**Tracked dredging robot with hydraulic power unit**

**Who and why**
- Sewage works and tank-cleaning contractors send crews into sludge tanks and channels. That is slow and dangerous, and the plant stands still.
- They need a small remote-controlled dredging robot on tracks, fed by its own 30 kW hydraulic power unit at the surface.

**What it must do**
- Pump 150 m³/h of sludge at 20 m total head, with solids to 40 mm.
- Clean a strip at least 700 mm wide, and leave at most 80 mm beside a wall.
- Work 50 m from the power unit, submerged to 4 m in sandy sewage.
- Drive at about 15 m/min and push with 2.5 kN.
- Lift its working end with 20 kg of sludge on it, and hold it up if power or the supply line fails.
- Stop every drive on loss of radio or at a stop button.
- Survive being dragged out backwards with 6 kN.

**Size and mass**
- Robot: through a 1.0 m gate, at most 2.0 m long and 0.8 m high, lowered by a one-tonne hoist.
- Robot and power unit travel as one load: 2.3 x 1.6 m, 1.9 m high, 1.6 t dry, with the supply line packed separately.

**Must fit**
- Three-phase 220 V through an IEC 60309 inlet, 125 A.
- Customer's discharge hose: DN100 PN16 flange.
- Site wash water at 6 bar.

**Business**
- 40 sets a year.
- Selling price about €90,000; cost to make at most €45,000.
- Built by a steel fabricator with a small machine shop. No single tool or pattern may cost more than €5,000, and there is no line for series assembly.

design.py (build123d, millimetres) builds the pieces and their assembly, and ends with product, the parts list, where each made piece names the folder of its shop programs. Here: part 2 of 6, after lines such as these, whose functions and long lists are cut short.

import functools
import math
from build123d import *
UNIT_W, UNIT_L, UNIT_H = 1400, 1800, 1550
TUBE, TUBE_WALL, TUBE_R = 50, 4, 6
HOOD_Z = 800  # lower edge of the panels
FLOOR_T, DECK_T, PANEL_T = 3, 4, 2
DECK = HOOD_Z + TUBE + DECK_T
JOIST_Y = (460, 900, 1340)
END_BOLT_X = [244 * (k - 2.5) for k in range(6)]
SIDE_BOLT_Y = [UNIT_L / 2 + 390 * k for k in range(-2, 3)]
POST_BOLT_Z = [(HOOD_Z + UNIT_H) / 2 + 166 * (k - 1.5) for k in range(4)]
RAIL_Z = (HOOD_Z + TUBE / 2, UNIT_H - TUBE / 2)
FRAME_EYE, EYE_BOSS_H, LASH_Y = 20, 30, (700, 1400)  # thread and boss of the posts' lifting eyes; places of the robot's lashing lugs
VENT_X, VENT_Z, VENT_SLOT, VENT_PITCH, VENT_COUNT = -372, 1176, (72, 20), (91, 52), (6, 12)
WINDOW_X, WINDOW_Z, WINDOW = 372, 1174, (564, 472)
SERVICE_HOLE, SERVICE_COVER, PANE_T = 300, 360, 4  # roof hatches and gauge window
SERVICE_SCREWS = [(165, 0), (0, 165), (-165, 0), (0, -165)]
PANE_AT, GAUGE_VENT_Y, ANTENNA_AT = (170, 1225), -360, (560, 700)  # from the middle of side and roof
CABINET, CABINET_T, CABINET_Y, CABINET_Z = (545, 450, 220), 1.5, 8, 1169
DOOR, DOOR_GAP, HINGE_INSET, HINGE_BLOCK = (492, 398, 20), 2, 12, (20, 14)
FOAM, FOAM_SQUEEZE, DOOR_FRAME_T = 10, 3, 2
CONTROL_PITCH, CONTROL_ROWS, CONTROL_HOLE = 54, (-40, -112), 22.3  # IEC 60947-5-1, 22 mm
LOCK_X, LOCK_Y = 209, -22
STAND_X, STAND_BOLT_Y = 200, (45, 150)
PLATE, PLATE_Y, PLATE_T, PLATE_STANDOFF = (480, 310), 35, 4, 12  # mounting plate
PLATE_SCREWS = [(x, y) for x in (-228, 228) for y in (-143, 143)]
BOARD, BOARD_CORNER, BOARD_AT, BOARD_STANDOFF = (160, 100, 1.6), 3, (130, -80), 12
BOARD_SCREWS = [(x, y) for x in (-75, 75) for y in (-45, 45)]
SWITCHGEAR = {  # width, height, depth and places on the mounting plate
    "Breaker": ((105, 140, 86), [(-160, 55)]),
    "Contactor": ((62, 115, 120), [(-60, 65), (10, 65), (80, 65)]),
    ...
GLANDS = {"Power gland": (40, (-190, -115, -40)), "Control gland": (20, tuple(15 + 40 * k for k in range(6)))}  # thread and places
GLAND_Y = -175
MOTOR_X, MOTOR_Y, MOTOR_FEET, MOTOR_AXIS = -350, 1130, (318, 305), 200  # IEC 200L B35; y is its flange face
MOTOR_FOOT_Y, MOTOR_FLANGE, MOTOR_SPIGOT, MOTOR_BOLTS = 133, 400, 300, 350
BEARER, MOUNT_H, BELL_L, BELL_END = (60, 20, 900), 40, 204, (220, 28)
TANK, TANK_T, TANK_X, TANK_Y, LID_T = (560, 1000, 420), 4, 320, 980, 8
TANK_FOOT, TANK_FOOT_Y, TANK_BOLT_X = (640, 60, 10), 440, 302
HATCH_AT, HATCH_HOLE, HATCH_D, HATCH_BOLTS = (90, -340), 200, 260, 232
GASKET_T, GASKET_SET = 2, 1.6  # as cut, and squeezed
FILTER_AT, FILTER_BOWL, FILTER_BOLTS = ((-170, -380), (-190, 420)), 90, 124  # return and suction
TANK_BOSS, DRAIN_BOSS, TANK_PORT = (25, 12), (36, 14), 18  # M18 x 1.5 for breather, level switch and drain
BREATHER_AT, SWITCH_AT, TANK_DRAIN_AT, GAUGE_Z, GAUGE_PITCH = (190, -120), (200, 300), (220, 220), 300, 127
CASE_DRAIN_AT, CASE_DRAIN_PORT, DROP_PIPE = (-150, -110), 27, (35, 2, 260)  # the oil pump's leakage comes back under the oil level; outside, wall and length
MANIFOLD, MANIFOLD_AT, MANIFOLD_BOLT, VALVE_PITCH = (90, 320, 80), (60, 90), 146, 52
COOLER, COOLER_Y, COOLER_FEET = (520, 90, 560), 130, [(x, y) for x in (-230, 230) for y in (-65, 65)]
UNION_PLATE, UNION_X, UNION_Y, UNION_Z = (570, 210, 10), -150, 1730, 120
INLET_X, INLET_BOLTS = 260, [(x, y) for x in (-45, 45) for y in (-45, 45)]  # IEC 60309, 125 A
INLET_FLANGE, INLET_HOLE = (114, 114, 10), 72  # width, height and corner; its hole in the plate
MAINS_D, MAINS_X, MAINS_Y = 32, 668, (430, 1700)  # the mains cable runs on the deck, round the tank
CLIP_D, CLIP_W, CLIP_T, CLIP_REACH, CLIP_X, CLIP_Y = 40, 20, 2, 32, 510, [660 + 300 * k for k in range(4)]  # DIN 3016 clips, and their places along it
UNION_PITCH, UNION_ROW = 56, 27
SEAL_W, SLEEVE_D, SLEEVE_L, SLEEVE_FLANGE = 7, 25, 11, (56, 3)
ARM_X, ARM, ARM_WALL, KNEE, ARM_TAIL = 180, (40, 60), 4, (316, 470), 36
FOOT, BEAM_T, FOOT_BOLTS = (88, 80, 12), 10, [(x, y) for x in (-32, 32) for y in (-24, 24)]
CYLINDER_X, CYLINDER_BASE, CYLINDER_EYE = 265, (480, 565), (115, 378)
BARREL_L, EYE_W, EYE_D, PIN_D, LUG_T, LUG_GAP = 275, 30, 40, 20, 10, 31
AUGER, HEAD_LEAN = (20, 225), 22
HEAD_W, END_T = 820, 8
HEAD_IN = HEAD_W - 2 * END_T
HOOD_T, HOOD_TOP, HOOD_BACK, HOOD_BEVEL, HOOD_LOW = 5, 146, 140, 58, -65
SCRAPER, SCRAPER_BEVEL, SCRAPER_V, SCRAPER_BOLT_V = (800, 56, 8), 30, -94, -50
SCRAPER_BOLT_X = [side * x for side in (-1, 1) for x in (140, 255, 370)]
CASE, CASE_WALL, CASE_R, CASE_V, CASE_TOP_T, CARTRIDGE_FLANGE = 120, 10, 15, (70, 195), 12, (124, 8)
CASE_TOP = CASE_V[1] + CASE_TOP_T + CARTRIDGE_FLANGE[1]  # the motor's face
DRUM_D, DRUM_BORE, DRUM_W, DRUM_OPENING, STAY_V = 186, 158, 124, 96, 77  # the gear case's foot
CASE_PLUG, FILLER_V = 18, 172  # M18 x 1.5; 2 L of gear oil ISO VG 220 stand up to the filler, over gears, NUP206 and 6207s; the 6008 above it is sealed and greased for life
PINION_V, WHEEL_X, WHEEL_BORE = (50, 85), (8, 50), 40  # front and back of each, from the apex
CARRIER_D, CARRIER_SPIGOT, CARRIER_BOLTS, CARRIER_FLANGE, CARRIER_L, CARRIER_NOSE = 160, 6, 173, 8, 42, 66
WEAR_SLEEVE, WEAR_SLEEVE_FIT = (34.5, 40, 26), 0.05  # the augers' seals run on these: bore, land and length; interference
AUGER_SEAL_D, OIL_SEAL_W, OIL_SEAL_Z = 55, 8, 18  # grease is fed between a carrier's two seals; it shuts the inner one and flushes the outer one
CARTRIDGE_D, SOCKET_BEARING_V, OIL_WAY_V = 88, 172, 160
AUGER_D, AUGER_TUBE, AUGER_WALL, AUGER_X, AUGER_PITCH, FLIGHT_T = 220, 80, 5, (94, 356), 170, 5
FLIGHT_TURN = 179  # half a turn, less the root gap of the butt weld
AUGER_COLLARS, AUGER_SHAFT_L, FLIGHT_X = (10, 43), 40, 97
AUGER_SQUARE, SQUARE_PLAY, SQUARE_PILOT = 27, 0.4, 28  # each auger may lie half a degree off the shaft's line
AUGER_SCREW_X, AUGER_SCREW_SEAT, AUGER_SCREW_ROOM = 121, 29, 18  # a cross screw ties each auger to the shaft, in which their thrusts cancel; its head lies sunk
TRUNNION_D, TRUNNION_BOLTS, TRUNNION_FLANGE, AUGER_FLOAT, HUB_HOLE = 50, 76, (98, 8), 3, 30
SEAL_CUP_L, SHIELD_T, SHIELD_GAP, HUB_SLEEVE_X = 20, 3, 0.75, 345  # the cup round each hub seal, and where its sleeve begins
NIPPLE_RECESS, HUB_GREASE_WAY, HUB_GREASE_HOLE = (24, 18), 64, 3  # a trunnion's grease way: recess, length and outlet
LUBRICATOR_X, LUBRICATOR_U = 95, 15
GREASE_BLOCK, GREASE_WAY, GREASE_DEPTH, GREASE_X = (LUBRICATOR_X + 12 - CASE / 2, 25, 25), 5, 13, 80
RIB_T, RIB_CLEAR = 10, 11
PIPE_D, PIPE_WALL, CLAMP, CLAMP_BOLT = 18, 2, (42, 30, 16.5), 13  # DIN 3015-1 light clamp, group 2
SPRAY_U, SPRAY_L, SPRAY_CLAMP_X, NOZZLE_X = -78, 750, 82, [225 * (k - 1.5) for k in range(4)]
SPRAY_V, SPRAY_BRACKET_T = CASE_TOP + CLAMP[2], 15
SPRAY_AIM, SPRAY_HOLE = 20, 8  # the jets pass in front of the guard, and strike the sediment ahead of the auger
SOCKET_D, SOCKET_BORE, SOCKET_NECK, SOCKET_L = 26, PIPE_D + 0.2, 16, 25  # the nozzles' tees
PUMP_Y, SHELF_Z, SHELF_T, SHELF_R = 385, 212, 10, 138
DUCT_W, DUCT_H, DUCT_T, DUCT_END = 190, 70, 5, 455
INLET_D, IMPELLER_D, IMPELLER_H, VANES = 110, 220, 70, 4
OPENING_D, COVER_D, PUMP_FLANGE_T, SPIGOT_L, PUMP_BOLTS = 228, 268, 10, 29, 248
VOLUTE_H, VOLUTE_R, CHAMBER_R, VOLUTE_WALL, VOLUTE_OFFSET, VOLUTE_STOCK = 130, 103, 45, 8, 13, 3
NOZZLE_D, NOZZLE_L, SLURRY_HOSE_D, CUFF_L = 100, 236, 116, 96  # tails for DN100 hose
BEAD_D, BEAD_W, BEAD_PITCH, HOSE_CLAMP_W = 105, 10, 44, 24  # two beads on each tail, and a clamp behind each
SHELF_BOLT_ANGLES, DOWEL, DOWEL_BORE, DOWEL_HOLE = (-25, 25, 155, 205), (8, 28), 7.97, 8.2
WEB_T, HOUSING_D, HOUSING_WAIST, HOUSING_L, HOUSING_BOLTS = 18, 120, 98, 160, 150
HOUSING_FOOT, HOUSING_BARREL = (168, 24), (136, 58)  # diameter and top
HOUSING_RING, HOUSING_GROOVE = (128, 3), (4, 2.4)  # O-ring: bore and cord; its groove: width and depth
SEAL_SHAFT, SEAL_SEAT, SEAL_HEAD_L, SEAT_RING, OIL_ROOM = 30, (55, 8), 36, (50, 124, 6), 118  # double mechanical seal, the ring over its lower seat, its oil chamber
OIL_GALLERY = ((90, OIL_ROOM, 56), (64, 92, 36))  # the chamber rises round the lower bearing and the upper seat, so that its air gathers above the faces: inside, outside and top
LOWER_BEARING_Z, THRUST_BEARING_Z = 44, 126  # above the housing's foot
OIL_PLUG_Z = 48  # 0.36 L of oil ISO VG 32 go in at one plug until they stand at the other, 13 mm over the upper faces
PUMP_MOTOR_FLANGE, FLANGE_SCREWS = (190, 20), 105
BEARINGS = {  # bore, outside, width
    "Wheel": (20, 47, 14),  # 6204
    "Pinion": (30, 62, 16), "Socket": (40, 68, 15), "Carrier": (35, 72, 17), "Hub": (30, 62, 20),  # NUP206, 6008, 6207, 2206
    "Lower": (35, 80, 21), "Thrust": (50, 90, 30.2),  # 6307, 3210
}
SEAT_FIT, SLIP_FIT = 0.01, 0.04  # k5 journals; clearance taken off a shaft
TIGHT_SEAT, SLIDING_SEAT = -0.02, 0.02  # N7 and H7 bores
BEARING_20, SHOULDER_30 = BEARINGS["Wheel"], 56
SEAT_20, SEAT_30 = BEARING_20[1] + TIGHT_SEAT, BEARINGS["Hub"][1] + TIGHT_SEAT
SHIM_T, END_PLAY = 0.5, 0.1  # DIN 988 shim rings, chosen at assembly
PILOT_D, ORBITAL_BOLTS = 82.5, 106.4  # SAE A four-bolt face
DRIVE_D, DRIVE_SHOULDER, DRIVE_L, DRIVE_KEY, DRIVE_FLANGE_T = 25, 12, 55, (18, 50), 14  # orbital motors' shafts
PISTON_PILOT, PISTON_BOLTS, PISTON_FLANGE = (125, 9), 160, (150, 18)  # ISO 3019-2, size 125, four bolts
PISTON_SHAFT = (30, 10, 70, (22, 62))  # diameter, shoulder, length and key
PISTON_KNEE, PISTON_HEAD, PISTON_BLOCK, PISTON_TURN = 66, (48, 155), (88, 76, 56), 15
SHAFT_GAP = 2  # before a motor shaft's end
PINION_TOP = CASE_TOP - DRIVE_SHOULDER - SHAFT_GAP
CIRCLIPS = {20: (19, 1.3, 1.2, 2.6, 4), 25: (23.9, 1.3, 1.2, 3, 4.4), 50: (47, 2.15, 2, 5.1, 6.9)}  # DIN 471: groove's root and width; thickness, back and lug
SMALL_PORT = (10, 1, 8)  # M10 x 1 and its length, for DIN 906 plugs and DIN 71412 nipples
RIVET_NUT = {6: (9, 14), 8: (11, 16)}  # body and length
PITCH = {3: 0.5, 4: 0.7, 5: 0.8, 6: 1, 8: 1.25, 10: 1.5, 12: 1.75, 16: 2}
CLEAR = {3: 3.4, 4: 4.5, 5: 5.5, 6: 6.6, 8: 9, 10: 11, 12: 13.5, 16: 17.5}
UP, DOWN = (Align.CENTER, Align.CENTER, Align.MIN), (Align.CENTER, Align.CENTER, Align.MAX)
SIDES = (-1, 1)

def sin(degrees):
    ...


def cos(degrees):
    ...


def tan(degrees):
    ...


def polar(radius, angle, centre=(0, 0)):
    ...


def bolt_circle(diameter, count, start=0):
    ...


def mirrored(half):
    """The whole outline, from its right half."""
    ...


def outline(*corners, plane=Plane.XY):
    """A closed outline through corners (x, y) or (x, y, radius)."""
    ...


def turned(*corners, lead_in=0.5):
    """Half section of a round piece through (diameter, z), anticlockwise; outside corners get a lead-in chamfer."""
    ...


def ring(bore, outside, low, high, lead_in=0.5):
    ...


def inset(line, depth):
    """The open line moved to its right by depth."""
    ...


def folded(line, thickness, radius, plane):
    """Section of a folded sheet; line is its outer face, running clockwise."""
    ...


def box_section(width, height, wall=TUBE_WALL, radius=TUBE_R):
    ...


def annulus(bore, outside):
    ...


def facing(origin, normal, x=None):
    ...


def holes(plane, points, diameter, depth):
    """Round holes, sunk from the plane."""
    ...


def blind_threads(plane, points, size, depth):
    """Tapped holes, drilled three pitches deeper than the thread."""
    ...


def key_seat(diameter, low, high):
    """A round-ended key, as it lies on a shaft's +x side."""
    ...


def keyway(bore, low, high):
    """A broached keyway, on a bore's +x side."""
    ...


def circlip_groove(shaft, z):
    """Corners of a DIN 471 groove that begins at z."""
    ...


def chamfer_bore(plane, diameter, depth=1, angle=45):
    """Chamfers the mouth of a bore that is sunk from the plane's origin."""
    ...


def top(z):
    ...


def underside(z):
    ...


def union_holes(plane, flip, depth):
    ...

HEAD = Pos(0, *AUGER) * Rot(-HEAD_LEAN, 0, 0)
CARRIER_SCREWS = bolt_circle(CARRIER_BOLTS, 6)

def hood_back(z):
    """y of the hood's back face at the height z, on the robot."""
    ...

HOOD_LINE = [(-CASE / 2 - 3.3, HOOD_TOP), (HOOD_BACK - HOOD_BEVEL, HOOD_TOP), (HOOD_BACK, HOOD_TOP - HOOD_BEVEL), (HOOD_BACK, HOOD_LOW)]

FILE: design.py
def make_hood():
    front = HOOD_LINE[0][0]
    port = [(z - AUGER[1] + HOOD_BACK * sin(HEAD_LEAN)) / cos(HEAD_LEAN) for z in (SHELF_Z - SHELF_T - DUCT_H + 12, SHELF_Z - SHELF_T - 2)]
    back = facing((0, HOOD_BACK, 0), (0, 1, 0), (-1, 0, 0))
    with BuildPart() as part:
        extrude(folded(HOOD_LINE, HOOD_T, 5, Plane.YZ), HEAD_IN / 2, both=True)
        half = CASE / 2
        extrude(outline((-half, front), (half, front), (half, half, CASE_R), (-half, half, CASE_R), plane=top(HOOD_TOP)), -HOOD_T, mode=Mode.SUBTRACT)  # notch for the gear case
        with BuildSketch(back):  # suction port
            with Locations((0, sum(port) / 2)):
                RectangleRounded(DUCT_W - 2 * DUCT_T - 2, port[1] - port[0], 6)
        extrude(amount=-HOOD_T, mode=Mode.SUBTRACT)
        holes(back, [(x, SCRAPER_BOLT_V) for x in SCRAPER_BOLT_X], CLEAR[8], HOOD_T)
        holes(top(HOOD_TOP), [(side * LUBRICATOR_X, LUBRICATOR_U) for side in SIDES], CLEAR[10], HOOD_T)
    return part.part


def make_hood_rib():
    """Takes a cylinder's pull from the hood's top into its back."""
    (front, crown), *folds, (back, _) = inset(HOOD_LINE, HOOD_T)
    clear, low = AUGER_D / 2 + RIB_CLEAR, SCRAPER_V + SCRAPER[1] + 15
    with BuildPart() as part:
        extrude(outline((front + 6, crown), *[(*fold, 8) for fold in folds], (back, low), (clear, low, 5), (clear, clear * tan(22.5), 40), (clear * tan(22.5), clear, 40), (front + 6, clear, 5)), RIB_T / 2, both=True)
    return part.part


def make_grease_block():
    """Leads a lubricator's grease to the line to a carrier's seals; drawn from the case's wall, which closes its cross hole."""
    port, outlet, height = LUBRICATOR_X - CASE / 2, GREASE_X - CASE / 2, GREASE_BLOCK[2]
    with BuildPart() as part:
        Box(*GREASE_BLOCK, align=(Align.MIN, Align.CENTER, Align.MAX))
        blind_threads(top(0), [(port, 0)], 10, 12)
        blind_threads(underside(-height), [(outlet, 0)], 6, 9)
        holes(facing((0, 0, -GREASE_DEPTH), (-1, 0, 0)), [(0, 0)], GREASE_WAY, port)
    return part.part


def make_head_beam():
    with BuildPart() as part:
        Box(2 * ARM_X + FOOT[0], 70, BEAM_T, align=UP)
        holes(top(BEAM_T), [(side * ARM_X + x, y) for side in SIDES for x, y in FOOT_BOLTS], 8, BEAM_T)
    return part.part


HEAD_EYE = tuple((HEAD.inverse() * Pos(0, *CYLINDER_EYE)).position)[1:]


def make_head_lug():
    foot = HOOD_TOP - HEAD_EYE[1]
    with BuildPart() as part:
        extrude(outline((-62, foot), (44, foot), (14, 22, 20), (-12, 22, 20)), LUG_T)
        holes(top(LUG_T), [(0, 0)], PIN_D, LUG_T)
    return part.part


def make_scraper():
    """Its edge lies along x; the bevel is on the face toward the auger."""
    length, width, thickness = SCRAPER
    with BuildPart() as part:
        extrude(outline((0, 0), (width, 0), (width, thickness), (thickness / tan(SCRAPER_BEVEL), thickness), plane=Plane.YZ), length / 2, both=True)
        with Locations(*[(x, SCRAPER_BOLT_V - SCRAPER_V, thickness) for x in SCRAPER_BOLT_X]):
            CounterSinkHole(CLEAR[8] / 2, 1.12 * 8, counter_sink_angle=90)
    return part.part


FILLER_FACE = facing((0, CASE / 2, FILLER_V), (0, 1, 0))


def make_gear_case():
    """The column; it is saddled on the drum."""
    with BuildPart() as part:
        extrude(top(CASE_V[0]) * box_section(CASE, CASE, CASE_WALL, CASE_R), CASE_V[1] - CASE_V[0])
        Cylinder(DRUM_D / 2, 2 * CASE, rotation=(0, 90, 0), mode=Mode.SUBTRACT)
        holes(FILLER_FACE, [(0, 0)], CASE_PLUG, CASE_WALL)
    return part.part


DRAIN_FACE = facing((*polar(DRUM_D / 2, HEAD_LEAN - 90), 0), (*polar(1, HEAD_LEAN - 90), 0), (0, 0, 1))  # the drum's lowest place


def make_gear_drum():
    """Holds the wheel."""
    end, seat = DRUM_W / 2, DRUM_W / 2 - CARRIER_SPIGOT - 2
    with BuildPart() as part:
        revolve(turned((CARRIER_D, -end), (DRUM_D, -end), (DRUM_D, end), (CARRIER_D, end), (CARRIER_D, seat), (DRUM_BORE, seat), (DRUM_BORE, -seat), (CARRIER_D, -seat), lead_in=0))
        for face in (top(end), underside(-end)):
            chamfer_bore(face, CARRIER_D, 0.6)
            blind_threads(face, CARRIER_SCREWS, 6, 14)
        holes(facing((0, DRUM_D / 2, 0), (0, 1, 0)), [(0, 0)], DRUM_OPENING, DRUM_D / 2)
        holes(DRAIN_FACE, [(0, 0)], CASE_PLUG, DRUM_D / 4)
    return part.part


def make_case_top(blank=None):
    """With a thickness for blank, as it is cut out."""
    thickness = blank or CASE_TOP_T
    with BuildPart() as part:
        with BuildSketch():
            RectangleRounded(CASE, CASE, CASE_R)
        extrude(amount=thickness)
        holes(top(thickness), [(0, 0)], CARTRIDGE_D, thickness)
        holes(top(thickness), bolt_circle(ORBITAL_BOLTS, 4, 45), 10, thickness)
        if not blank:
            chamfer_bore(top(thickness), CARTRIDGE_D, 0.6)
    return part.part


def make_case_stay():
    with BuildPart() as part:
        Box(HOOD_BACK - HOOD_T - CASE / 2, 40, 10, align=(Align.MIN, Align.CENTER, Align.CENTER))
    return part.part


def make_cartridge():
    """Holds the pinion shaft's bearings, of which the upper floats; the motor's screws clamp its flange."""
    (rim, depth), low, body = CARTRIDGE_FLANGE, PINION_V[1] - CASE_TOP, CARTRIDGE_D - SLIP_FIT
    seat, shoulder = BEARINGS["Pinion"][1] + TIGHT_SEAT, low + BEARINGS["Pinion"][2]
    sliding, upper = BEARINGS["Socket"][1] + SLIDING_SEAT, SOCKET_BEARING_V - CASE_TOP
    relief = upper + BEARINGS["Socket"][2] + 1
    with BuildPart() as part:
        revolve(turned((seat, low), (body - 2, low), (body - 2, -depth - CASE_TOP_T - 4), (body, -depth - CASE_TOP_T - 2), (body, -depth), (rim, -depth), (rim, 0), (PILOT_D, 0), (PILOT_D, -5.5),
                       (sliding + 2, -5.5), (sliding + 2, relief + 2), (sliding, relief), (sliding, upper - 1), (SHOULDER_30, upper - 1), (SHOULDER_30, shoulder), (seat, shoulder)))
        holes(top(0), bolt_circle(ORBITAL_BOLTS, 4, 45), CLEAR[10], depth)
        holes(Plane.YZ.offset(body / 2), [(0, OIL_WAY_V - CASE_TOP)], 8, body / 2)  # lets the oil rise through the roller bearing
    return part.part


PINION_KEY = (DRIVE_D, PINION_V[0] + 1.5, PINION_V[1] - 1.5)  # seats: shaft, from, to
WHEEL_KEY = (WHEEL_BORE, WHEEL_X[0] + 1, WHEEL_X[1] - 1)
PINION_KEYWAY = (DRIVE_D, CASE_TOP - DRIVE_KEY[1] - 1, PINION_TOP)
PINION_CLIP = PINION_V[0] - CIRCLIPS[DRIVE_D][1]
BOTH_SIDES = (Pos(), Rot(0, 0, 180))  # each gear has two keys


def make_pinion_shaft():
    """The motor's shaft goes into its socket."""
    (lower, _, width), stub, floor = BEARINGS["Pinion"], DRIVE_D - 0.02, CASE_TOP - DRIVE_L - SHAFT_GAP
    lower, upper, collar = lower + SEAT_FIT, BEARINGS["Socket"][0] + SEAT_FIT, PINION_V[1] + width
    with BuildPart() as part:
        revolve(turned((0, PINION_V[0] - 5), (stub, PINION_V[0] - 5), *circlip_groove(stub, PINION_CLIP), (stub, PINION_V[1]), (lower, PINION_V[1]), (lower, collar), (36, collar),
                       (36, floor - 10), (46, floor - 10), (46, SOCKET_BEARING_V), (upper, SOCKET_BEARING_V), (upper, PINION_TOP), (DRIVE_D, PINION_TOP), (DRIVE_D, floor), (0, floor)))
        with Locations(*BOTH_SIDES):
            add(key_seat(*PINION_KEY), mode=Mode.SUBTRACT)
        keyway(*PINION_KEYWAY)
    return part.part


SLEEVE_SEAT, SHAFT_SLEEVE_X = WEAR_SLEEVE[0] + WEAR_SLEEVE_FIT, WHEEL_X[1] + BEARINGS["Carrier"][2]


def make_auger_shaft(drilled=True):
    """Its square ends drive the augers. The bearings pass freely over the sleeves' seats."""
    journal, seat, step, sleeve = BEARINGS["Carrier"][0] + SEAT_FIT, WHEEL_BORE - 0.02, AUGER_X[0], SHAFT_SLEEVE_X - 0.2
    (front, back), corners, end = WHEEL_X, BEARINGS["Carrier"][0] - 1, step + AUGER_SHAFT_L
    stub = [(journal, sleeve - 1), (SLEEVE_SEAT, sleeve), (SLEEVE_SEAT, step - 2), (corners, step), (corners, end), (0, end)]
    with BuildPart() as part:
        revolve(turned(*[(d, -z) for d, z in reversed(stub)], (journal, -back), (44, -back), (44, front - 8), (50, front - 8), (50, front), (seat, front), (seat, back - 0.2),
                       (journal, back - 0.2), *stub, lead_in=1))
        with Locations(*BOTH_SIDES):
            add(key_seat(*WHEEL_KEY), mode=Mode.SUBTRACT)
        with Locations((0, 0, step), (0, 0, -end)), PolarLocations(AUGER_SQUARE / 2, 4):
            Box(corners, corners, AUGER_SHAFT_L, align=(Align.MIN, Align.CENTER, Align.MIN), mode=Mode.SUBTRACT)
        if drilled:
            holes(Plane.YZ.offset(AUGER_SQUARE / 2), [(0, side * AUGER_SCREW_X) for side in SIDES], CLEAR[10], AUGER_SQUARE)
    return part.part


def make_wear_sleeve(stock=0):
    """Hardened, with a lead-in for the lips at each end; stock is what the grinder takes off bore and land."""
    (bore, land, length), lead = WEAR_SLEEVE, 1.5
    bore, end, ramp = bore - 2 * stock, land - 2 * lead * tan(30), lead + stock / tan(30)
    with BuildPart() as part:
        revolve(turned((bore, 0), (end, 0), (land + 2 * stock, ramp), (land + 2 * stock, length - ramp), (end, length), (bore, length), lead_in=0.5 + stock))
    return part.part


CARRIER_HUB = 84
GREASE_PORT = facing((0, CARRIER_HUB / 2, GREASE_X - WHEEL_X[1]), (0, 1, 0))


def make_carrier():
    """Slides over its bearing; a shim behind that sets the gears' backlash and the shaft's end play."""
    (_, outside, width), face, spigot = BEARINGS["Carrier"], DRUM_W / 2 - WHEEL_X[1], CARRIER_D - 0.08
    seat, shoulder, back, inner, outer = outside + SLIDING_SEAT, width + SHIM_T + END_PLAY, face + CARRIER_FLANGE, OIL_SEAL_Z + OIL_SEAL_W, CARRIER_L - SEAL_W
    with BuildPart() as part:
        revolve(turned((seat, 0), (90, 0), (90, face - CARRIER_SPIGOT), (spigot, face - CARRIER_SPIGOT), (spigot, face), (DRUM_D, face), (DRUM_D, back), (CARRIER_HUB, back), (CARRIER_HUB, CARRIER_L - 5),
                       (CARRIER_NOSE, CARRIER_L - 5), (CARRIER_NOSE, CARRIER_L), (AUGER_SEAL_D, CARRIER_L), (AUGER_SEAL_D, outer), (48, outer), (48, inner),
                       (AUGER_SEAL_D, inner), (AUGER_SEAL_D, shoulder), (seat, shoulder)))
        holes(top(back), CARRIER_SCREWS, CLEAR[6], CARRIER_FLANGE)
        holes(top(back), bolt_circle(CARRIER_BOLTS, 2, 30), 6, CARRIER_FLANGE)  # for jacking screws
        holes(GREASE_PORT, [(0, 0)], 6, 10)
        holes(GREASE_PORT, [(0, 0)], 6 - PITCH[6], CARRIER_HUB / 2)
    return part.part


def auger_screw_face(radius, start=0):
    """Square to an auger's cross screw, for a piece that begins at start along the axis."""
    return facing((-radius, 0, AUGER_SCREW_X - start), (-1, 0, 0))


def make_auger_tube():
    with BuildPart() as part:
        extrude(annulus(AUGER_TUBE - 2 * AUGER_WALL, AUGER_TUBE), AUGER_X[1] - AUGER_X[0] - sum(AUGER_COLLARS))
        holes(auger_screw_face(AUGER_TUBE / 2, AUGER_X[0] + AUGER_COLLARS[0]), [(0, 0)], AUGER_SCREW_ROOM, 2 * AUGER_WALL)
    return part.part


def make_drive_hub(drilled=True):
    """Takes its torque from the shaft's square, on which the cross screw holds it. Its lip overlaps the carrier and keeps fibre from the seal."""
    spigot, collar, lip, square = AUGER_TUBE - 2 * AUGER_WALL - 0.4, AUGER_COLLARS[0], CARRIER_NOSE + 2, AUGER_SQUARE + SQUARE_PLAY
    with BuildPart() as part:
        revolve(turned((SQUARE_PILOT, 0), (lip, 0), (lip, -5), (AUGER_TUBE, -5), (AUGER_TUBE, collar), (spigot, collar), (spigot, AUGER_SHAFT_L), (SQUARE_PILOT, AUGER_SHAFT_L)))
        Box(square, square, AUGER_SHAFT_L, align=UP, mode=Mode.SUBTRACT)
        if drilled:
            for diameter, depth in ((AUGER_SCREW_ROOM, spigot / 2 - AUGER_SCREW_SEAT), (CLEAR[10], spigot / 2), (10, spigot)):
                holes(auger_screw_face(spigot / 2, AUGER_X[0]), [(0, 0)], diameter, depth)
    return part.part


HUB_SEAT_L = SEAL_CUP_L + BEARINGS["Hub"][2]


def make_bearing_hub():
    spigot, collar, floor = AUGER_TUBE - 2 * AUGER_WALL - 0.4, -AUGER_COLLARS[1], -HUB_SEAT_L
    with BuildPart() as part:
        revolve(turned((HUB_HOLE, collar - 15), (spigot, collar - 15), (spigot, collar), (AUGER_TUBE, collar), (AUGER_TUBE, 0), (SEAT_30, 0), (SEAT_30, floor), (SHOULDER_30, floor), (SHOULDER_30, floor - 3), (HUB_HOLE, floor - 3)))
    return part.part


def make_seal_cup():
    """Shuts in the hub's bearing and holds its seal, whose lip it shields but for a narrow gap; drawn from the hub's end."""
    outside, gap = SEAT_30 + 0.06, WEAR_SLEEVE[1] + 2 * SHIELD_GAP
    with BuildPart() as part:
        revolve(turned((AUGER_SEAL_D, -SEAL_CUP_L), (outside, -SEAL_CUP_L), (outside, 0), (gap, 0), (gap, -SHIELD_T), (AUGER_SEAL_D, -SHIELD_T)))
    return part.part


def helical_sheet(inner, outer, below, above, turn, left):
    """What lies between two faces parallel to the auger's helicoid, over this many degrees."""
    radii = (inner, (2 * inner + outer) / 3, (inner + 2 * outer) / 3, outer)
    stretch = [math.hypot(1, AUGER_PITCH / (2 * math.pi * r)) for r in radii]
    with BuildPart() as part:
        with BuildSketch(Plane.XZ) as section:
            with BuildLine():
                low, high = (Spline([(r, offset * s) for r, s in zip(radii, stretch)]) for offset in (below, above))
                Line(low @ 0, high @ 0)
                Line(low @ 1, high @ 1)
            make_face()
        sweep(section.sketch, Edge.make_helix(AUGER_PITCH, AUGER_PITCH * turn / 360, outer, lefthand=left), is_frenet=True)
    return part.part


def make_right_flight():
    return helical_sheet(AUGER_TUBE / 2 + 0.1, AUGER_D / 2, -FLIGHT_T / 2, FLIGHT_T / 2, FLIGHT_TURN, False)


def make_left_flight():
    return helical_sheet(AUGER_TUBE / 2 + 0.1, AUGER_D / 2, -FLIGHT_T / 2, FLIGHT_T / 2, FLIGHT_TURN, True)


NIPPLE_SEAT = top(TRUNNION_FLANGE[1] - NIPPLE_RECESS[1])
HUB_GREASE_OUTLET = facing((SLEEVE_SEAT / 2, 0, HUB_SLEEVE_X - HUB_GREASE_HOLE - HEAD_W / 2), (1, 0, 0))


def make_trunnion(drilled=True):
    """Drawn from the end plate's outer face. The self-aligning bearing floats on it and takes no thrust; grease comes out behind the seal, and flushes its lip."""
    (bore, _, width), tip, spigot = BEARINGS["Hub"], AUGER_X[1] - HUB_SEAT_L - HEAD_W / 2, TRUNNION_D - SLIP_FIT
    journal, shoulder, stop = bore - 0.01, tip + width + AUGER_FLOAT, HUB_SLEEVE_X + WEAR_SLEEVE[2] - HEAD_W / 2
    (flange, thickness), (recess, depth), (port, pitch, length) = TRUNNION_FLANGE, NIPPLE_RECESS, SMALL_PORT
    with BuildPart() as part:
        revolve(turned((0, tip), (journal, tip), (journal, shoulder), (SLEEVE_SEAT, shoulder), (SLEEVE_SEAT, stop), (spigot, stop), (spigot, 0), (flange, 0), (flange, thickness),
                       (recess, thickness), (recess, thickness - depth), (0, thickness - depth)))
        if drilled:
            holes(top(thickness), bolt_circle(TRUNNION_BOLTS, 4, 45), CLEAR[8], thickness)
            holes(NIPPLE_SEAT, [(0, 0)], port, length)
            holes(NIPPLE_SEAT, [(0, 0)], port - pitch, HUB_GREASE_WAY)
            holes(HUB_GREASE_OUTLET, [(0, 0)], HUB_GREASE_HOLE, SLEEVE_SEAT / 2)
    return part.part


def make_spray_bracket():
    """Drawn about its clamp."""
    with BuildPart() as part:
        with BuildSketch():
            with Locations((0, 14)):
                RectangleRounded(2 * SPRAY_CLAMP_X - CASE, 82, 3)
        extrude(amount=-SPRAY_BRACKET_T)
        holes(top(0), [(0, side * CLAMP_BOLT) for side in SIDES], 6, SPRAY_BRACKET_T)
    return part.part


def make_spray_bar():
    with BuildPart() as part:
        extrude(Plane.YZ * annulus(PIPE_D - 2 * PIPE_WALL, PIPE_D), SPRAY_L / 2, both=True)
        holes(underside(-PIPE_D / 2), [(x, 0) for x in NOZZLE_X], SPRAY_HOLE, PIPE_D / 2)
    return part.part


def make_nozzle_socket(drilled=True):
    """A tee that slides on the spray bar and is welded all round; drawn from the bar's axis."""
    with BuildPart() as part:
        revolve(turned((0, -12), (SOCKET_D - 4, -12), (SOCKET_D, -10), (SOCKET_D, 7), (SOCKET_NECK, 15), (SOCKET_NECK, SOCKET_L), (0, SOCKET_L)))
        holes(top(SOCKET_L), [(0, 0)], 6.8, SOCKET_L - 4)
        holes(top(SOCKET_L), [(0, 0)], 8, 10)
        if drilled:
            holes(Plane.YZ.offset(SOCKET_D / 2), [(0, 0)], SOCKET_BORE, SOCKET_D)
    return part.part


# ======================================================================== Slurry pump

def make_duct():
    """Drawn on the robot's y, from the shelf's underside."""
    shelf, radius = SHELF_Z - SHELF_T, 5
    knee = -DUCT_H + DUCT_T + radius
    with BuildPart() as part:
        extrude(folded([(DUCT_W / 2, 0), (DUCT_W / 2, -DUCT_H), (-DUCT_W / 2, -DUCT_H), (-DUCT_W / 2, 0)], DUCT_T, radius, Plane.XZ.offset(-DUCT_END)), DUCT_END - hood_back(shelf + knee))
        extrude(outline((hood_back(shelf + knee), knee), (hood_back(shelf), 0), (hood_back(shelf + knee), 0), plane=Plane.YZ), DUCT_W, both=True, mode=Mode.SUBTRACT)
    return part.part


def make_duct_end():
    with BuildPart() as part:
        extrude(outline((-DUCT_W / 2, 0), (-DUCT_W / 2, -DUCT_H, 10), (DUCT_W / 2, -DUCT_H, 10), (DUCT_W / 2, 0)), DUCT_T)
    return part.part


SHELF_BOLTS = [polar(PUMP_BOLTS / 2, angle) for angle in SHELF_BOLT_ANGLES]
DOWELS = bolt_circle(PUMP_BOLTS, 2, 90)  # they locate wear plate and volute on the shelf


def make_shelf():
    front = hood_back(SHELF_Z) - PUMP_Y
    with BuildPart() as part:
        extrude(outline((-SHELF_R, front), (SHELF_R, front), (SHELF_R, SHELF_R, 110), (-SHELF_R, SHELF_R, 110)), -SHELF_T)
        holes(top(0), [(0, 0)], INLET_D + 40, SHELF_T)
        holes(top(0), SHELF_BOLTS, CLEAR[8], SHELF_T)
        holes(top(0), DOWELS, DOWEL_BORE, SHELF_T)
    return part.part


def spigot_with_groove(low):
    """Corners of a pump cover's spigot from its free end at low, with the groove of a 3.5 mm O-ring."""
    spigot, root, groove = OPENING_D - 0.3, OPENING_D - 5.6, low + SPIGOT_L - 10
    return (spigot, low), (spigot, groove - 2.5), (root, groove - 2.5), (root, groove + 2.5), (spigot, groove + 2.5), (spigot, low + SPIGOT_L)


def make_wear_plate():
    """Drawn from the face that the vanes sweep."""
    height = SPIGOT_L + PUMP_FLANGE_T
    with BuildPart() as part:
        revolve(turned((INLET_D, 0), *spigot_with_groove(0), (COVER_D, SPIGOT_L), (COVER_D, height), (INLET_D + 40, height), (INLET_D, height - 28)))
        holes(top(height), SHELF_BOLTS, CLEAR[8], PUMP_FLANGE_T)
        holes(top(height), DOWELS, DOWEL_HOLE, PUMP_FLANGE_T)
    return part.part


SEAT_TOP = WEB_T - SEAT_RING[2]  # the seal's lower seat, above the back plate's underside


def make_back_plate():
    height, floor = SPIGOT_L + PUMP_FLANGE_T, SEAT_TOP - SEAL_SEAT[1]
    with BuildPart() as part:
        revolve(turned((44, 0), *spigot_with_groove(0), (COVER_D, SPIGOT_L), (COVER_D, height), (200, height), (200, WEB_T + 4), (HOUSING_FOOT[0], WEB_T + 4), (HOUSING_FOOT[0], WEB_T),
                       (SEAT_RING[1], WEB_T), (SEAT_RING[1], SEAT_TOP), (SEAL_SEAT[0], SEAT_TOP), (SEAL_SEAT[0], floor), (44, floor)))
        holes(top(height), bolt_circle(PUMP_BOLTS, 6), CLEAR[8], PUMP_FLANGE_T)
        holes(underside(0), bolt_circle(HOUSING_BOLTS, 4, 45), CLEAR[8], WEB_T)
        holes(underside(0), bolt_circle(HOUSING_BOLTS, 4, 45), 15, 9)
    return part.part


def make_seat_ring():
    """The housing's foot clamps it on the seal's lower seat, against the pump's pressure."""
    bore, pocket, thickness = SEAT_RING
    with BuildPart() as part:
        extrude(annulus(bore, pocket - 0.6), thickness)
    return part.part


VOLUTE_AXIS, BRANCH_X = (-VOLUTE_OFFSET, -VOLUTE_OFFSET), -VOLUTE_OFFSET - VOLUTE_R  # the impeller turns clockwise from above
NOZZLE_AXIS = facing((BRANCH_X, -VOLUTE_OFFSET, 0), (0, 1, 0))


def scroll(half_height, nozzle, nozzle_length):
    """A round-edged disc off the impeller's axis, with its tangential branch."""
    with BuildPart() as part:
        with BuildSketch(Plane.XZ) as section:
            SlotCenterToCenter(2 * VOLUTE_R, 2 * half_height)
            split(bisect_by=Plane.YZ)
        with Locations(VOLUTE_AXIS):
            add(revolve(section.sketch, mode=Mode.PRIVATE))
        with Locations(NOZZLE_AXIS):
            Cylinder(nozzle / 2, nozzle_length + VOLUTE_OFFSET, rotation=(0, 0, 45), align=UP)
    return part.part


def volute_skin(stock=0):
    """The outside as cast, with stock on both faces."""
    face = VOLUTE_H / 2 + stock
    with BuildPart() as part:
        add(scroll(CHAMBER_R + VOLUTE_WALL, NOZZLE_D, NOZZLE_L))
        revolve(turned((0, -face), (COVER_D + 2 - 2 * stock * tan(2), -face), (COVER_D + 2 + VOLUTE_H * tan(2), 0), (COVER_D + 2 - 2 * stock * tan(2), face), (0, face), lead_in=0))
        fillet(part.edges().filter_by(GeomType.BSPLINE), 3)
        with Locations(*[NOZZLE_AXIS.offset(NOZZLE_L + VOLUTE_OFFSET - k * BEAD_PITCH) * Rot(0, 0, 45) for k in range(2)]):
            add(revolve(turned((NOZZLE_D - 4, -BEAD_W - 3), (BEAD_D, 3 - BEAD_W), (BEAD_D, -4), (NOZZLE_D - 1, 0), (NOZZLE_D - 4, 0), lead_in=0), mode=Mode.PRIVATE))
    return part.part


def volute_room(opening, reach):
    """The core: chamber, branch and both openings, running out by reach in tapered prints."""
    face = VOLUTE_H / 2 + VOLUTE_STOCK
    with BuildPart() as part:
        add(scroll(CHAMBER_R, NOZZLE_D - 2 * VOLUTE_WALL, NOZZLE_L + reach))
        revolve(turned((0, -face - reach), (opening - reach / 5, -face - reach), (opening, -face), (opening, face), (opening - reach / 5, face + reach), (0, face + reach), lead_in=0))
    return part.part


O_RING_LEAD = (2.5, 30)  # depth and angle


def make_volute():
    with BuildPart() as part:
        add(volute_skin())
        add(volute_room(OPENING_D, 5), mode=Mode.SUBTRACT)
        blind_threads(top(VOLUTE_H / 2), bolt_circle(PUMP_BOLTS, 6), 8, 12)
        blind_threads(underside(-VOLUTE_H / 2), SHELF_BOLTS, 8, 12)
        holes(underside(-VOLUTE_H / 2), DOWELS, DOWEL_HOLE, 12)
        for face in (top(VOLUTE_H / 2), underside(-VOLUTE_H / 2)):  # for the O-rings
            chamfer_bore(face, OPENING_D, *O_RING_LEAD)
    return part.part


IMPELLER_HUB, SHROUD, BACK_VANES = 40, (4, 14), 8  # the shroud's back and front


def impeller_casting(stock=0):
    """Shroud, hub, four backward vanes and the back vanes that relieve bearings and seal, all with their draft; stock on what is turned."""
    (back, front), rim, vane_r, vane_t, wrap, trim = SHROUD, IMPELLER_D + 10, 84, 12, 80, 10  # trimmed inside, to pass 40 mm solids
    with BuildPart() as vane:
        with BuildSketch(top(front)):
            SlotArc(Edge.make_circle(vane_r, start_angle=-wrap, end_angle=-trim), vane_t)
        extrude(amount=IMPELLER_H + stock - front, taper=2)
    with BuildPart() as back_vanes:
        with BuildSketch(underside(back)):
            with PolarLocations(73, BACK_VANES):
                SlotOverall(66, 8)
            Circle(31)
        extrude(amount=back + stock, taper=2)
    with BuildPart() as part:
        revolve(turned((0, back), (rim, back), (rim - 1, front), (54, front), (52, IMPELLER_HUB + stock), (0, IMPELLER_HUB + stock), lead_in=0))
        with PolarLocations(0, VANES), Locations((-38, -18)):
            add(vane.part)
        add(back_vanes.part)
        for z in SHROUD:
            floor = part.faces().filter_by(Plane.XY).filter_by_position(Axis.Z, z - 0.1, z + 0.1)[0]
            fillet([edge for wire in floor.inner_wires() for edge in wire.edges()], 3)
    return part.part


def make_impeller():
    with BuildPart() as part:
        add(impeller_casting())
        Cylinder(IMPELLER_D / 2, IMPELLER_H, align=UP, mode=Mode.INTERSECT)
        holes(top(IMPELLER_HUB), [(0, 0)], DRIVE_D, IMPELLER_HUB)
        keyway(DRIVE_D, 0, IMPELLER_HUB)
    return part.part


UPPER_SEAT_Z = SEAL_HEAD_L - SEAT_RING[2]  # the seal's upper seat, above the housing's foot
OIL_PORTS = [facing((side * HOUSING_BARREL[0] / 2, 0, OIL_PLUG_Z), (side, 0, 0)) for side in SIDES]  # one fills, the other vents and shows the level


def make_pump_housing(grooved=True):
    """From below: oil chamber, the seal's upper seat, the floating bearing and the thrust bearing."""
    foot, roof, lower, upper = HOUSING_FOOT[0] - 0.14, UPPER_SEAT_Z + SEAL_SEAT[1], BEARINGS["Lower"][1] + SLIDING_SEAT, BEARINGS["Thrust"][1] + SLIDING_SEAT
    floor, relief, (barrel, shoulder), neck = LOWER_BEARING_Z - 1, LOWER_BEARING_Z + BEARINGS["Lower"][2] + 2, HOUSING_BARREL, HOUSING_L - 45
    with BuildPart() as part:
        revolve(turned((OIL_ROOM, 0), (foot, 0), (foot, HOUSING_FOOT[1]), (barrel, HOUSING_FOOT[1]), (barrel, shoulder), (HOUSING_D, shoulder + 8), (HOUSING_WAIST, shoulder + 8),
                       (HOUSING_WAIST, neck), (HOUSING_D, neck), (HOUSING_D, HOUSING_L), (upper, HOUSING_L), (upper, THRUST_BEARING_Z), (lower + 1, THRUST_BEARING_Z),
                       (lower + 1, relief + 2), (lower, relief), (lower, floor), (44, floor), (44, roof), (SEAL_SEAT[0], roof), (SEAL_SEAT[0], UPPER_SEAT_Z), (OIL_ROOM, UPPER_SEAT_Z)))
        blind_threads(underside(0), bolt_circle(HOUSING_BOLTS, 4, 45), 8, 16)
        blind_threads(top(HOUSING_L), bolt_circle(FLANGE_SCREWS, 6), 6, 14)
        if grooved:  # the O-ring keeps slurry from the oil
            revolve(ring(sum(HOUSING_RING) - HOUSING_GROOVE[0], sum(HOUSING_RING) + HOUSING_GROOVE[0], 0, HOUSING_GROOVE[1], lead_in=0), mode=Mode.SUBTRACT)
            for inside, outside, height in OIL_GALLERY:
                revolve(ring(inside, outside, UPPER_SEAT_Z, height, lead_in=0), mode=Mode.SUBTRACT)
            for port in OIL_PORTS:
                holes(port, [(0, 0)], SMALL_PORT[0], 12)
    return part.part

PISTON_SCREWS = bolt_circle(PISTON_BOLTS, 4, 45 - PISTON_TURN)
PILOT_FLOOR = PUMP_MOTOR_FLANGE[1] - PISTON_PILOT[1] - 1


def make_motor_flange():
    """Takes the piston motor's ISO 3019-2 face, and its spigot shuts in the thrust bearing; drawn from the housing's top."""
    (rim, thickness), (_, seat, width), bore = PUMP_MOTOR_FLANGE, BEARINGS["Thrust"], 80
    spigot, tip = seat - 2 * SLIP_FIT, THRUST_BEARING_Z + width + END_PLAY - HOUSING_L
    with BuildPart() as part:
        revolve(turned((bore, tip), (spigot, tip), (spigot, 0), (rim, 0), (rim, thickness), (PISTON_PILOT[0], thickness), (PISTON_PILOT[0], PILOT_FLOOR), (bore, PILOT_FLOOR)))
        holes(top(thickness), PISTON_SCREWS, 12, thickness)
        with Locations(top(PILOT_FLOOR)), PolarLocations(FLANGE_SCREWS / 2, 6):
            CounterSinkHole(CLEAR[6] / 2, 1.12 * 6, PILOT_FLOOR, counter_sink_angle=90)
    return part.part


PUMP_FOOT = 1 + WEB_T  # the housing's foot on the shaft, from the impeller's back
PUMP_JOURNALS = (PUMP_FOOT + LOWER_BEARING_Z, PUMP_FOOT + THRUST_BEARING_Z)
PUMP_CLIP = PUMP_JOURNALS[1] + BEARINGS["Thrust"][2]
PUMP_MOTOR_Z = PUMP_FOOT + HOUSING_L + PUMP_MOTOR_FLANGE[1]
PUMP_SHAFT_TOP = PUMP_MOTOR_Z - PISTON_SHAFT[3][0] + 4
IMPELLER_KEY, PUMP_KEYWAY = (DRIVE_D, -35, -3), (PISTON_SHAFT[0], PUMP_MOTOR_Z - PISTON_SHAFT[3][1] - 1, PUMP_SHAFT_TOP)


def make_pump_shaft():
    """The motor's shaft goes into its socket; shims at its shoulder set the vanes' gap, and take up wear."""
    stub, low, socket, floor = DRIVE_D - 0.02, 1 - IMPELLER_HUB, PISTON_SHAFT[0], PUMP_MOTOR_Z - PISTON_SHAFT[2] - SHAFT_GAP
    lower, upper, collar = BEARINGS["Lower"][0] + SEAT_FIT, BEARINGS["Thrust"][0] + SEAT_FIT, PUMP_JOURNALS[0] + BEARINGS["Lower"][2]
    with BuildPart() as part:
        revolve(turned((0, low), (stub, low), (stub, SHIM_T), (SEAL_SHAFT, SHIM_T), (SEAL_SHAFT, PUMP_JOURNALS[0] - 0.5), (lower, PUMP_JOURNALS[0] - 0.5), (lower, collar), (44, collar),
                       (44, floor - 10), (58, floor - 10), (58, PUMP_JOURNALS[1]), (upper, PUMP_JOURNALS[1]), *circlip_groove(upper, PUMP_CLIP), (upper, PUMP_SHAFT_TOP),
                       (socket, PUMP_SHAFT_TOP), (socket, floor), (0, floor)))
        blind_threads(underside(low), [(0, 0)], 8, 18)
        add(key_seat(*IMPELLER_KEY), mode=Mode.SUBTRACT)
        keyway(*PUMP_KEYWAY)
    return part.part


# ======================================================================== Power unit: frame and panels

END_RAIL_L, SIDE_RAIL_L = UNIT_W - 2 * TUBE, UNIT_L - 2 * TUBE


def make_post():
    """Its +x and +y faces look outward."""
    with BuildPart() as part:
        extrude(box_section(TUBE, TUBE), UNIT_H)
        for normal, x in (((1, 0, 0), (0, 1, 0)), ((0, 1, 0), (-1, 0, 0))):
            holes(facing(Vector(normal) * TUBE / 2, normal, x), [(0, z) for z in POST_BOLT_Z], RIVET_NUT[8][0], TUBE_WALL)
    return part.part


def make_eye_boss():
    """Welded into a post's top, flush with it, for a lifting eye."""
    side = TUBE - 2 * TUBE_WALL - 0.2
    with BuildPart() as part:
        with BuildSketch():
            RectangleRounded(side, side, TUBE_R - TUBE_WALL)
        extrude(amount=-EYE_BOSS_H)
        holes(top(0), [(0, 0)], FRAME_EYE, EYE_BOSS_H)
    return part.part


def frame_rail(length, panel_bolts=(), roof_bolts=()):
    """A rail along x; panels go on its -y face and the roof on its top."""
    with BuildPart() as part:
        extrude(Plane.YZ * box_section(TUBE, TUBE), length / 2, both=True)
        for plane, places in ((Plane.XZ.offset(TUBE / 2), panel_bolts), (top(TUBE / 2), roof_bolts)):
            if places:
                holes(plane, [(x, 0) for x in places], RIVET_NUT[8][0], TUBE_WALL)
    return part.part


SIDE_BOLTS = [y - UNIT_L / 2 for y in SIDE_BOLT_Y]
ROOF_BOLTS = [(side * (UNIT_W - TUBE) / 2, y) for side in SIDES for y in SIDE_BOLTS]
FRAME_EYES = [(x * (UNIT_W - TUBE) / 2, y * (UNIT_L - TUBE) / 2) for y in SIDES for x in SIDES]  # over the posts, in their order


def make_joist():
    return frame_rail(END_RAIL_L)


def make_end_rail():
    return frame_rail(END_RAIL_L, END_BOLT_X)


def make_sill():
    return frame_rail(SIDE_RAIL_L)


def make_side_rail():
    return frame_rail(SIDE_RAIL_L, SIDE_BOLTS)


def make_roof_rail():
    return frame_rail(SIDE_RAIL_L, SIDE_BOLTS, SIDE_BOLTS)


def notched_plate(margin):
    """A plate that lies on the rails and clears the four posts."""
    with BuildSketch() as sketch:
        with Locations((0, UNIT_L / 2)):
            Rectangle(UNIT_W - 2 * margin, UNIT_L - 2 * margin)
            with GridLocations(UNIT_W, UNIT_L, 2, 2):
                Rectangle(2 * TUBE + 2, 2 * TUBE + 2, mode=Mode.SUBTRACT)
    return sketch.sketch


def make_floor_plate():
    with BuildPart() as part:
        extrude(notched_plate(12), FLOOR_T)
    return part.part


TANK_BOLTS = [(TANK_X + x * TANK_BOLT_X, TANK_Y + y * TANK_FOOT_Y) for x in SIDES for y in SIDES]
COOLER_BOLTS = [(VENT_X + x, COOLER_Y + y) for x, y in COOLER_FEET]
MAINS_CLIPS = [((CLIP_X, MAINS_Y[0]), -90), *(((MAINS_X, y), 180) for y in CLIP_Y), ((CLIP_X, MAINS_Y[1]), 90)]  # on the cable, and the way to its bolt
CLIP_BOLTS = [polar(CLIP_REACH, turn, spot) for spot, turn in MAINS_CLIPS]


def make_deck():
    with BuildPart() as part:
        extrude(notched_plate(12), DECK_T)
        holes(top(DECK_T), TANK_BOLTS, CLEAR[12], DECK_T)
        holes(top(DECK_T), COOLER_BOLTS + CLIP_BOLTS, RIVET_NUT[8][0], DECK_T)
        holes(top(DECK_T), [(TANK_X + TANK_DRAIN_AT[0], TANK_Y + TANK_DRAIN_AT[1])], 80, DECK_T)  # the tank drains into a can under the deck
    return part.part


def panel_bolts(width, along):
    return [(x, z) for x in along for z in RAIL_Z] + [(side * (width - TUBE) / 2, z) for side in SIDES for z in POST_BOLT_Z]


def panel(width, along, vent, slots=VENT_COUNT, window=None):
    """A hood panel with its bolt holes, vent and window (x, z, width, height); y is the height above the floor."""
    with BuildPart() as part:
        with BuildSketch():
            with Locations((0, (HOOD_Z + UNIT_H) / 2)):
                RectangleRounded(width, UNIT_H - HOOD_Z, 8)
            with Locations(*panel_bolts(width, along)):
                Circle(CLEAR[8] / 2, mode=Mode.SUBTRACT)
            with Locations(vent), GridLocations(*VENT_PITCH, *slots):
                SlotOverall(*VENT_SLOT, mode=Mode.SUBTRACT)
            if window:
                with Locations(window[:2]):
                    RectangleRounded(*window[2:], 8, mode=Mode.SUBTRACT)
        extrude(amount=PANEL_T)
    return part.part


def make_front_panel():
    return panel(UNIT_W, END_BOLT_X, (VENT_X, VENT_Z), window=(WINDOW_X, WINDOW_Z, *WINDOW))


def make_side_panel():
    return panel(UNIT_L, SIDE_BOLTS, (0, VENT_Z))


def service_openings(*centres):
    """Square openings in a panel, with the holes for their covers' rivet nuts."""
    with BuildSketch() as sketch:
        with Locations(*centres):
            RectangleRounded(SERVICE_HOLE, SERVICE_HOLE, 20)
            with Locations(*SERVICE_SCREWS):
                Circle(RIVET_NUT[8][0] / 2)
    return sketch.sketch


def make_gauge_panel():
    """The right side, with a window on the gauges and the relief valves."""
    with BuildPart() as part:
        add(panel(UNIT_L, SIDE_BOLTS, (GAUGE_VENT_Y, VENT_Z)))
        extrude(service_openings(PANE_AT), PANEL_T, mode=Mode.SUBTRACT)
    return part.part


def service_cover(thickness):
    with BuildPart() as part:
        with BuildSketch():
            RectangleRounded(SERVICE_COVER, SERVICE_COVER, 15)
        extrude(amount=thickness)
        holes(top(thickness), SERVICE_SCREWS, CLEAR[8], thickness)
    return part.part


def make_gauge_pane():
    return service_cover(PANE_T)


def make_roof_hatch():
    return service_cover(PANEL_T)


UNION_PLATE_X = UNION_X + (INLET_X - 2.5 * UNION_PITCH) / 2


def make_rear_panel():
    window = (-UNION_PLATE_X, DECK + UNION_Z, UNION_PLATE[0] - 20, 150)  # for the umbilical
    return panel(UNIT_W, END_BOLT_X, (0, VENT_Z + 3 * VENT_PITCH[1]), VENT_COUNT[::-1], window)


ROOF_HATCHES = [(TANK_X + x, TANK_Y + y - UNIT_L / 2) for x, y in FILTER_AT]  # the filters' elements come out, and the oil goes in, through these


def make_roof():
    with BuildPart() as part:
        with BuildSketch():
            RectangleRounded(UNIT_W, UNIT_L, 8)
        extrude(amount=PANEL_T)
        holes(top(PANEL_T), ROOF_BOLTS, CLEAR[8], PANEL_T)
        holes(top(PANEL_T), [ANTENNA_AT], 12.5, PANEL_T)
        holes(top(PANEL_T), FRAME_EYES, FRAME_EYE + 2, PANEL_T)
        extrude(service_openings(*ROOF_HATCHES), PANEL_T, mode=Mode.SUBTRACT)
    return part.part


def make_union_plate():
    """Drawn about the middle of its unions."""
    with BuildPart() as part:
        with Locations((UNION_PLATE_X - UNION_X, -UNION_Z)):
            Box(*UNION_PLATE, align=(Align.CENTER, Align.MIN, Align.MIN))
        union_holes(top(UNION_PLATE[2]), -1, UNION_PLATE[2])
        holes(top(UNION_PLATE[2]), [(INLET_X, 0)], INLET_HOLE, UNION_PLATE[2])
        holes(top(UNION_PLATE[2]), [(INLET_X + x, y) for x, y in INLET_BOLTS], CLEAR[6], UNION_PLATE[2])
    return part.part


def make_inlet_gasket():
    """Between the union plate and the inlet's box."""
    with BuildPart() as part:
        with BuildSketch():
            RectangleRounded(*INLET_FLANGE)
        extrude(amount=GASKET_T)
        holes(top(GASKET_T), [(0, 0)], INLET_HOLE, GASKET_T)
        holes(top(GASKET_T), INLET_BOLTS, CLEAR[6], GASKET_T)
    return part.part


MOUNT_Y = (MOTOR_Y - MOTOR_FOOT_Y - MOTOR_FEET[1], MOTOR_Y - MOTOR_FOOT_Y)


def make_motor_bearer():
    width, height, length = BEARER
    with BuildPart() as part:
        Box(width, length, height, align=UP)
        holes(top(height), [(0, y - JOIST_Y[1]) for y in MOUNT_Y], 16, height)
    return part.part


# ======================================================================== Oil tank

GAUGE_WALL = facing((TANK[0] / 2, MANIFOLD_AT[1], 0), (1, 0, 0))
GAUGE_BOLTS = [(0, GAUGE_Z + side * GAUGE_PITCH / 2) for side in SIDES]


def make_tank_body():
    width, length, height = TANK
    with BuildPart() as part:
        extrude(folded([(width / 2, height), (width / 2, 0), (-width / 2, 0), (-width / 2, height)], TANK_T, 4, Plane.XZ), length / 2, both=True)
        holes(GAUGE_WALL, GAUGE_BOLTS, CLEAR[10], TANK_T)
        holes(top(TANK_T), [TANK_DRAIN_AT], TANK_PORT + 2, TANK_T)
    return part.part


def make_tank_end():
    with BuildPart() as part:
        extrude(outline((-TANK[0] / 2, TANK[2]), (-TANK[0] / 2, 0, 2 * TANK_T), (TANK[0] / 2, 0, 2 * TANK_T), (TANK[0] / 2, TANK[2])), TANK_T)
    return part.part


def make_tank_boss():
    with BuildPart() as part:
        revolve(ring(10, TANK_BOSS[0], -TANK_BOSS[1], 0, lead_in=0))
    return part.part


def make_drain_boss():
    with BuildPart() as part:
        revolve(ring(TANK_PORT, DRAIN_BOSS[0], -DRAIN_BOSS[1], 0, lead_in=0))
    return part.part


def make_tank_baffle():
    half = TANK[0] / 2 - TANK_T
    with BuildPart() as part:
        extrude(outline(*mirrored([(half, 280), (half, 50), (half - 50, 0)])), TANK_T)
    return part.part


HATCH_SCREWS = [(HATCH_AT[0] + x, HATCH_AT[1] + y) for x, y in bolt_circle(HATCH_BOLTS, 6)]
FILTER_SCREWS = [(at[0] + x, at[1] + y) for at in FILTER_AT for x, y in bolt_circle(FILTER_BOLTS, 2, 90)]
MANIFOLD_SCREWS = [(MANIFOLD_AT[0] + x * 28, MANIFOLD_AT[1] + y * MANIFOLD_BOLT) for x in SIDES for y in SIDES]
DRAIN_AT = (-80, 460)


def make_tank_lid():
    with BuildPart() as part:
        with BuildSketch():
            RectangleRounded(TANK[0] + 16, TANK[1] + 24, 8)
        extrude(amount=-LID_T)
        for points, diameter in (([HATCH_AT], HATCH_HOLE), (FILTER_AT, FILTER_BOWL), ([BREATHER_AT, SWITCH_AT, DRAIN_AT], TANK_PORT), ([CASE_DRAIN_AT], CASE_DRAIN_PORT),
                                 (HATCH_SCREWS + FILTER_SCREWS + MANIFOLD_SCREWS, 8)):
            holes(top(0), points, diameter, LID_T)
    return part.part


def make_drop_pipe():
    """It ends under the oil, so that the oil pump's case stays full."""
    outside, wall, length = DROP_PIPE
    with BuildPart() as part:
        extrude(annulus(outside - 2 * wall, outside), -length)
    return part.part


def make_tank_foot():
    with BuildPart() as part:
        Box(*TANK_FOOT, align=UP)
        holes(top(TANK_FOOT[2]), [(side * TANK_BOLT_X, 0) for side in SIDES], CLEAR[12], TANK_FOOT[2])
    return part.part


def make_hatch():
    with BuildPart() as part:
        Cylinder(HATCH_D / 2, LID_T, align=UP)
        holes(top(LID_T), bolt_circle(HATCH_BOLTS, 6), CLEAR[8], LID_T)
    return part.part


def make_hatch_gasket():
    with BuildPart() as part:
        extrude(annulus(HATCH_HOLE, HATCH_D), GASKET_T)
        holes(top(GASKET_T), bolt_circle(HATCH_BOLTS, 6), CLEAR[8], GASKET_T)
    return part.part


# ======================================================================== Control cabinet: x right, y up, z out of its face

def tray(width, height, depth, way):
    """A folded tray whose outer face is z = 0; its four sides go the given way along z."""
    t = CABINET_T  # the corners are welded shut, and drawn open
    with BuildPart() as part:
        for across, along, plane in ((width, height, Plane.XZ), (height, width, Plane.YZ)):
            line = [(across / 2, way * depth), (across / 2, 0), (-across / 2, 0), (-across / 2, way * depth)]
            extrude(folded(line[::way], t, t, plane), along / 2 - 2 * t, both=True)
    return part.part


STAND_BOLTS = [(side * STAND_X, y) for side in SIDES for y in STAND_BOLT_Y]  # y: from the cabinet's back
HINGE_X, HINGE_Z = HINGE_INSET - DOOR[0] / 2, -CABINET_T - 1 - HINGE_BLOCK[1] / 2


def make_cabinet_shell():
    width, height, depth = CABINET
    with BuildPart() as part:
        add(tray(width, height, depth - CABINET_T, 1))
        holes(top(CABINET_T), [(x, y + PLATE_Y) for x, y in PLATE_SCREWS], 8.7, CABINET_T)
        for thread, places in GLANDS.values():
            holes(top(CABINET_T), [(x, GLAND_Y) for x in places], thread + 0.5, CABINET_T)
        holes(Plane.XZ.offset(height / 2), STAND_BOLTS, CLEAR[8], CABINET_T)
        holes(Plane.XZ.offset(height / 2), [(HINGE_X, depth + HINGE_Z)], 6.5, height)
    return part.part


def make_cabinet_front():
    with BuildPart() as part:
        with BuildSketch():
            RectangleRounded(*CABINET[:2], 2)
            RectangleRounded(DOOR[0] + 2 * DOOR_GAP, DOOR[1] + 2 * DOOR_GAP, 1, mode=Mode.SUBTRACT)
        extrude(amount=-CABINET_T)
    return part.part


CONTROLS = [(CONTROL_PITCH * k, y) for y in CONTROL_ROWS for k in range(-2, 3)]


def make_door():
    with BuildPart() as part:
        add(tray(*DOOR, -1))
        holes(top(0), [*CONTROLS, (LOCK_X, LOCK_Y)], CONTROL_HOLE, CABINET_T)
        holes(Plane.XZ.offset(DOOR[1] / 2), [(HINGE_X, HINGE_Z)], 6.3, DOOR[1])
    return part.part


HINGE_BLOCK_L, HINGE_BORE = (CABINET[1] - DOOR[1]) / 2 - CABINET_T - 0.6, 5.97


def make_hinge_block():
    with BuildPart() as part:
        Box(*HINGE_BLOCK, HINGE_BLOCK_L, align=DOWN)
        holes(top(0), [(0, 0)], HINGE_BORE, HINGE_BLOCK_L)
    return part.part


def make_door_frame():
    """Carries the door's seal, and the lock's cam turns behind it."""
    with BuildPart() as part:
        with BuildSketch():
            RectangleRounded(CABINET[0] - 2 * CABINET_T, CABINET[1] - 2 * CABINET_T, 2)
            RectangleRounded(DOOR[0] - FOAM, DOOR[1] - FOAM, 1, mode=Mode.SUBTRACT)
        extrude(amount=-DOOR_FRAME_T)
    return part.part


STAND_H = CABINET_Z - CABINET[1] / 2 - DECK


def make_cabinet_stand():
    with BuildPart() as part:
        extrude(box_section(TUBE, STAND_H), CABINET[2] - 30)
        holes(facing((0, STAND_H / 2, 0), (0, 1, 0), (-1, 0, 0)), [(0, y) for y in STAND_BOLT_Y], RIVET_NUT[8][0], TUBE_WALL)
    return part.part


def device_screws(name):
    (_, height, _), places = SWITCHGEAR[name]
    return [(x, y + side * (height / 2 - 6)) for x, y in places for side in SIDES]


DEVICE_SCREWS = [point for name in SWITCHGEAR for point in device_screws(name)]
BOARD_POSTS = [(BOARD_AT[0] + x, BOARD_AT[1] + y) for x, y in BOARD_SCREWS]


def make_mounting_plate():
    with BuildPart() as part:
        with BuildSketch():
            RectangleRounded(*PLATE, 4)
        extrude(amount=-PLATE_T)
        for points, diameter in ((PLATE_SCREWS, CLEAR[6]), (DEVICE_SCREWS, 4), (BOARD_POSTS, 4.2)):
            holes(top(0), points, diameter, PLATE_T)
    return part.part


def make_valve_board():
    with BuildPart() as part:
        with BuildSketch():
            RectangleRounded(*BOARD[:2], BOARD_CORNER)
        extrude(amount=BOARD[2])
        holes(top(BOARD[2]), BOARD_SCREWS, 3.2, BOARD[2])
    return part.part
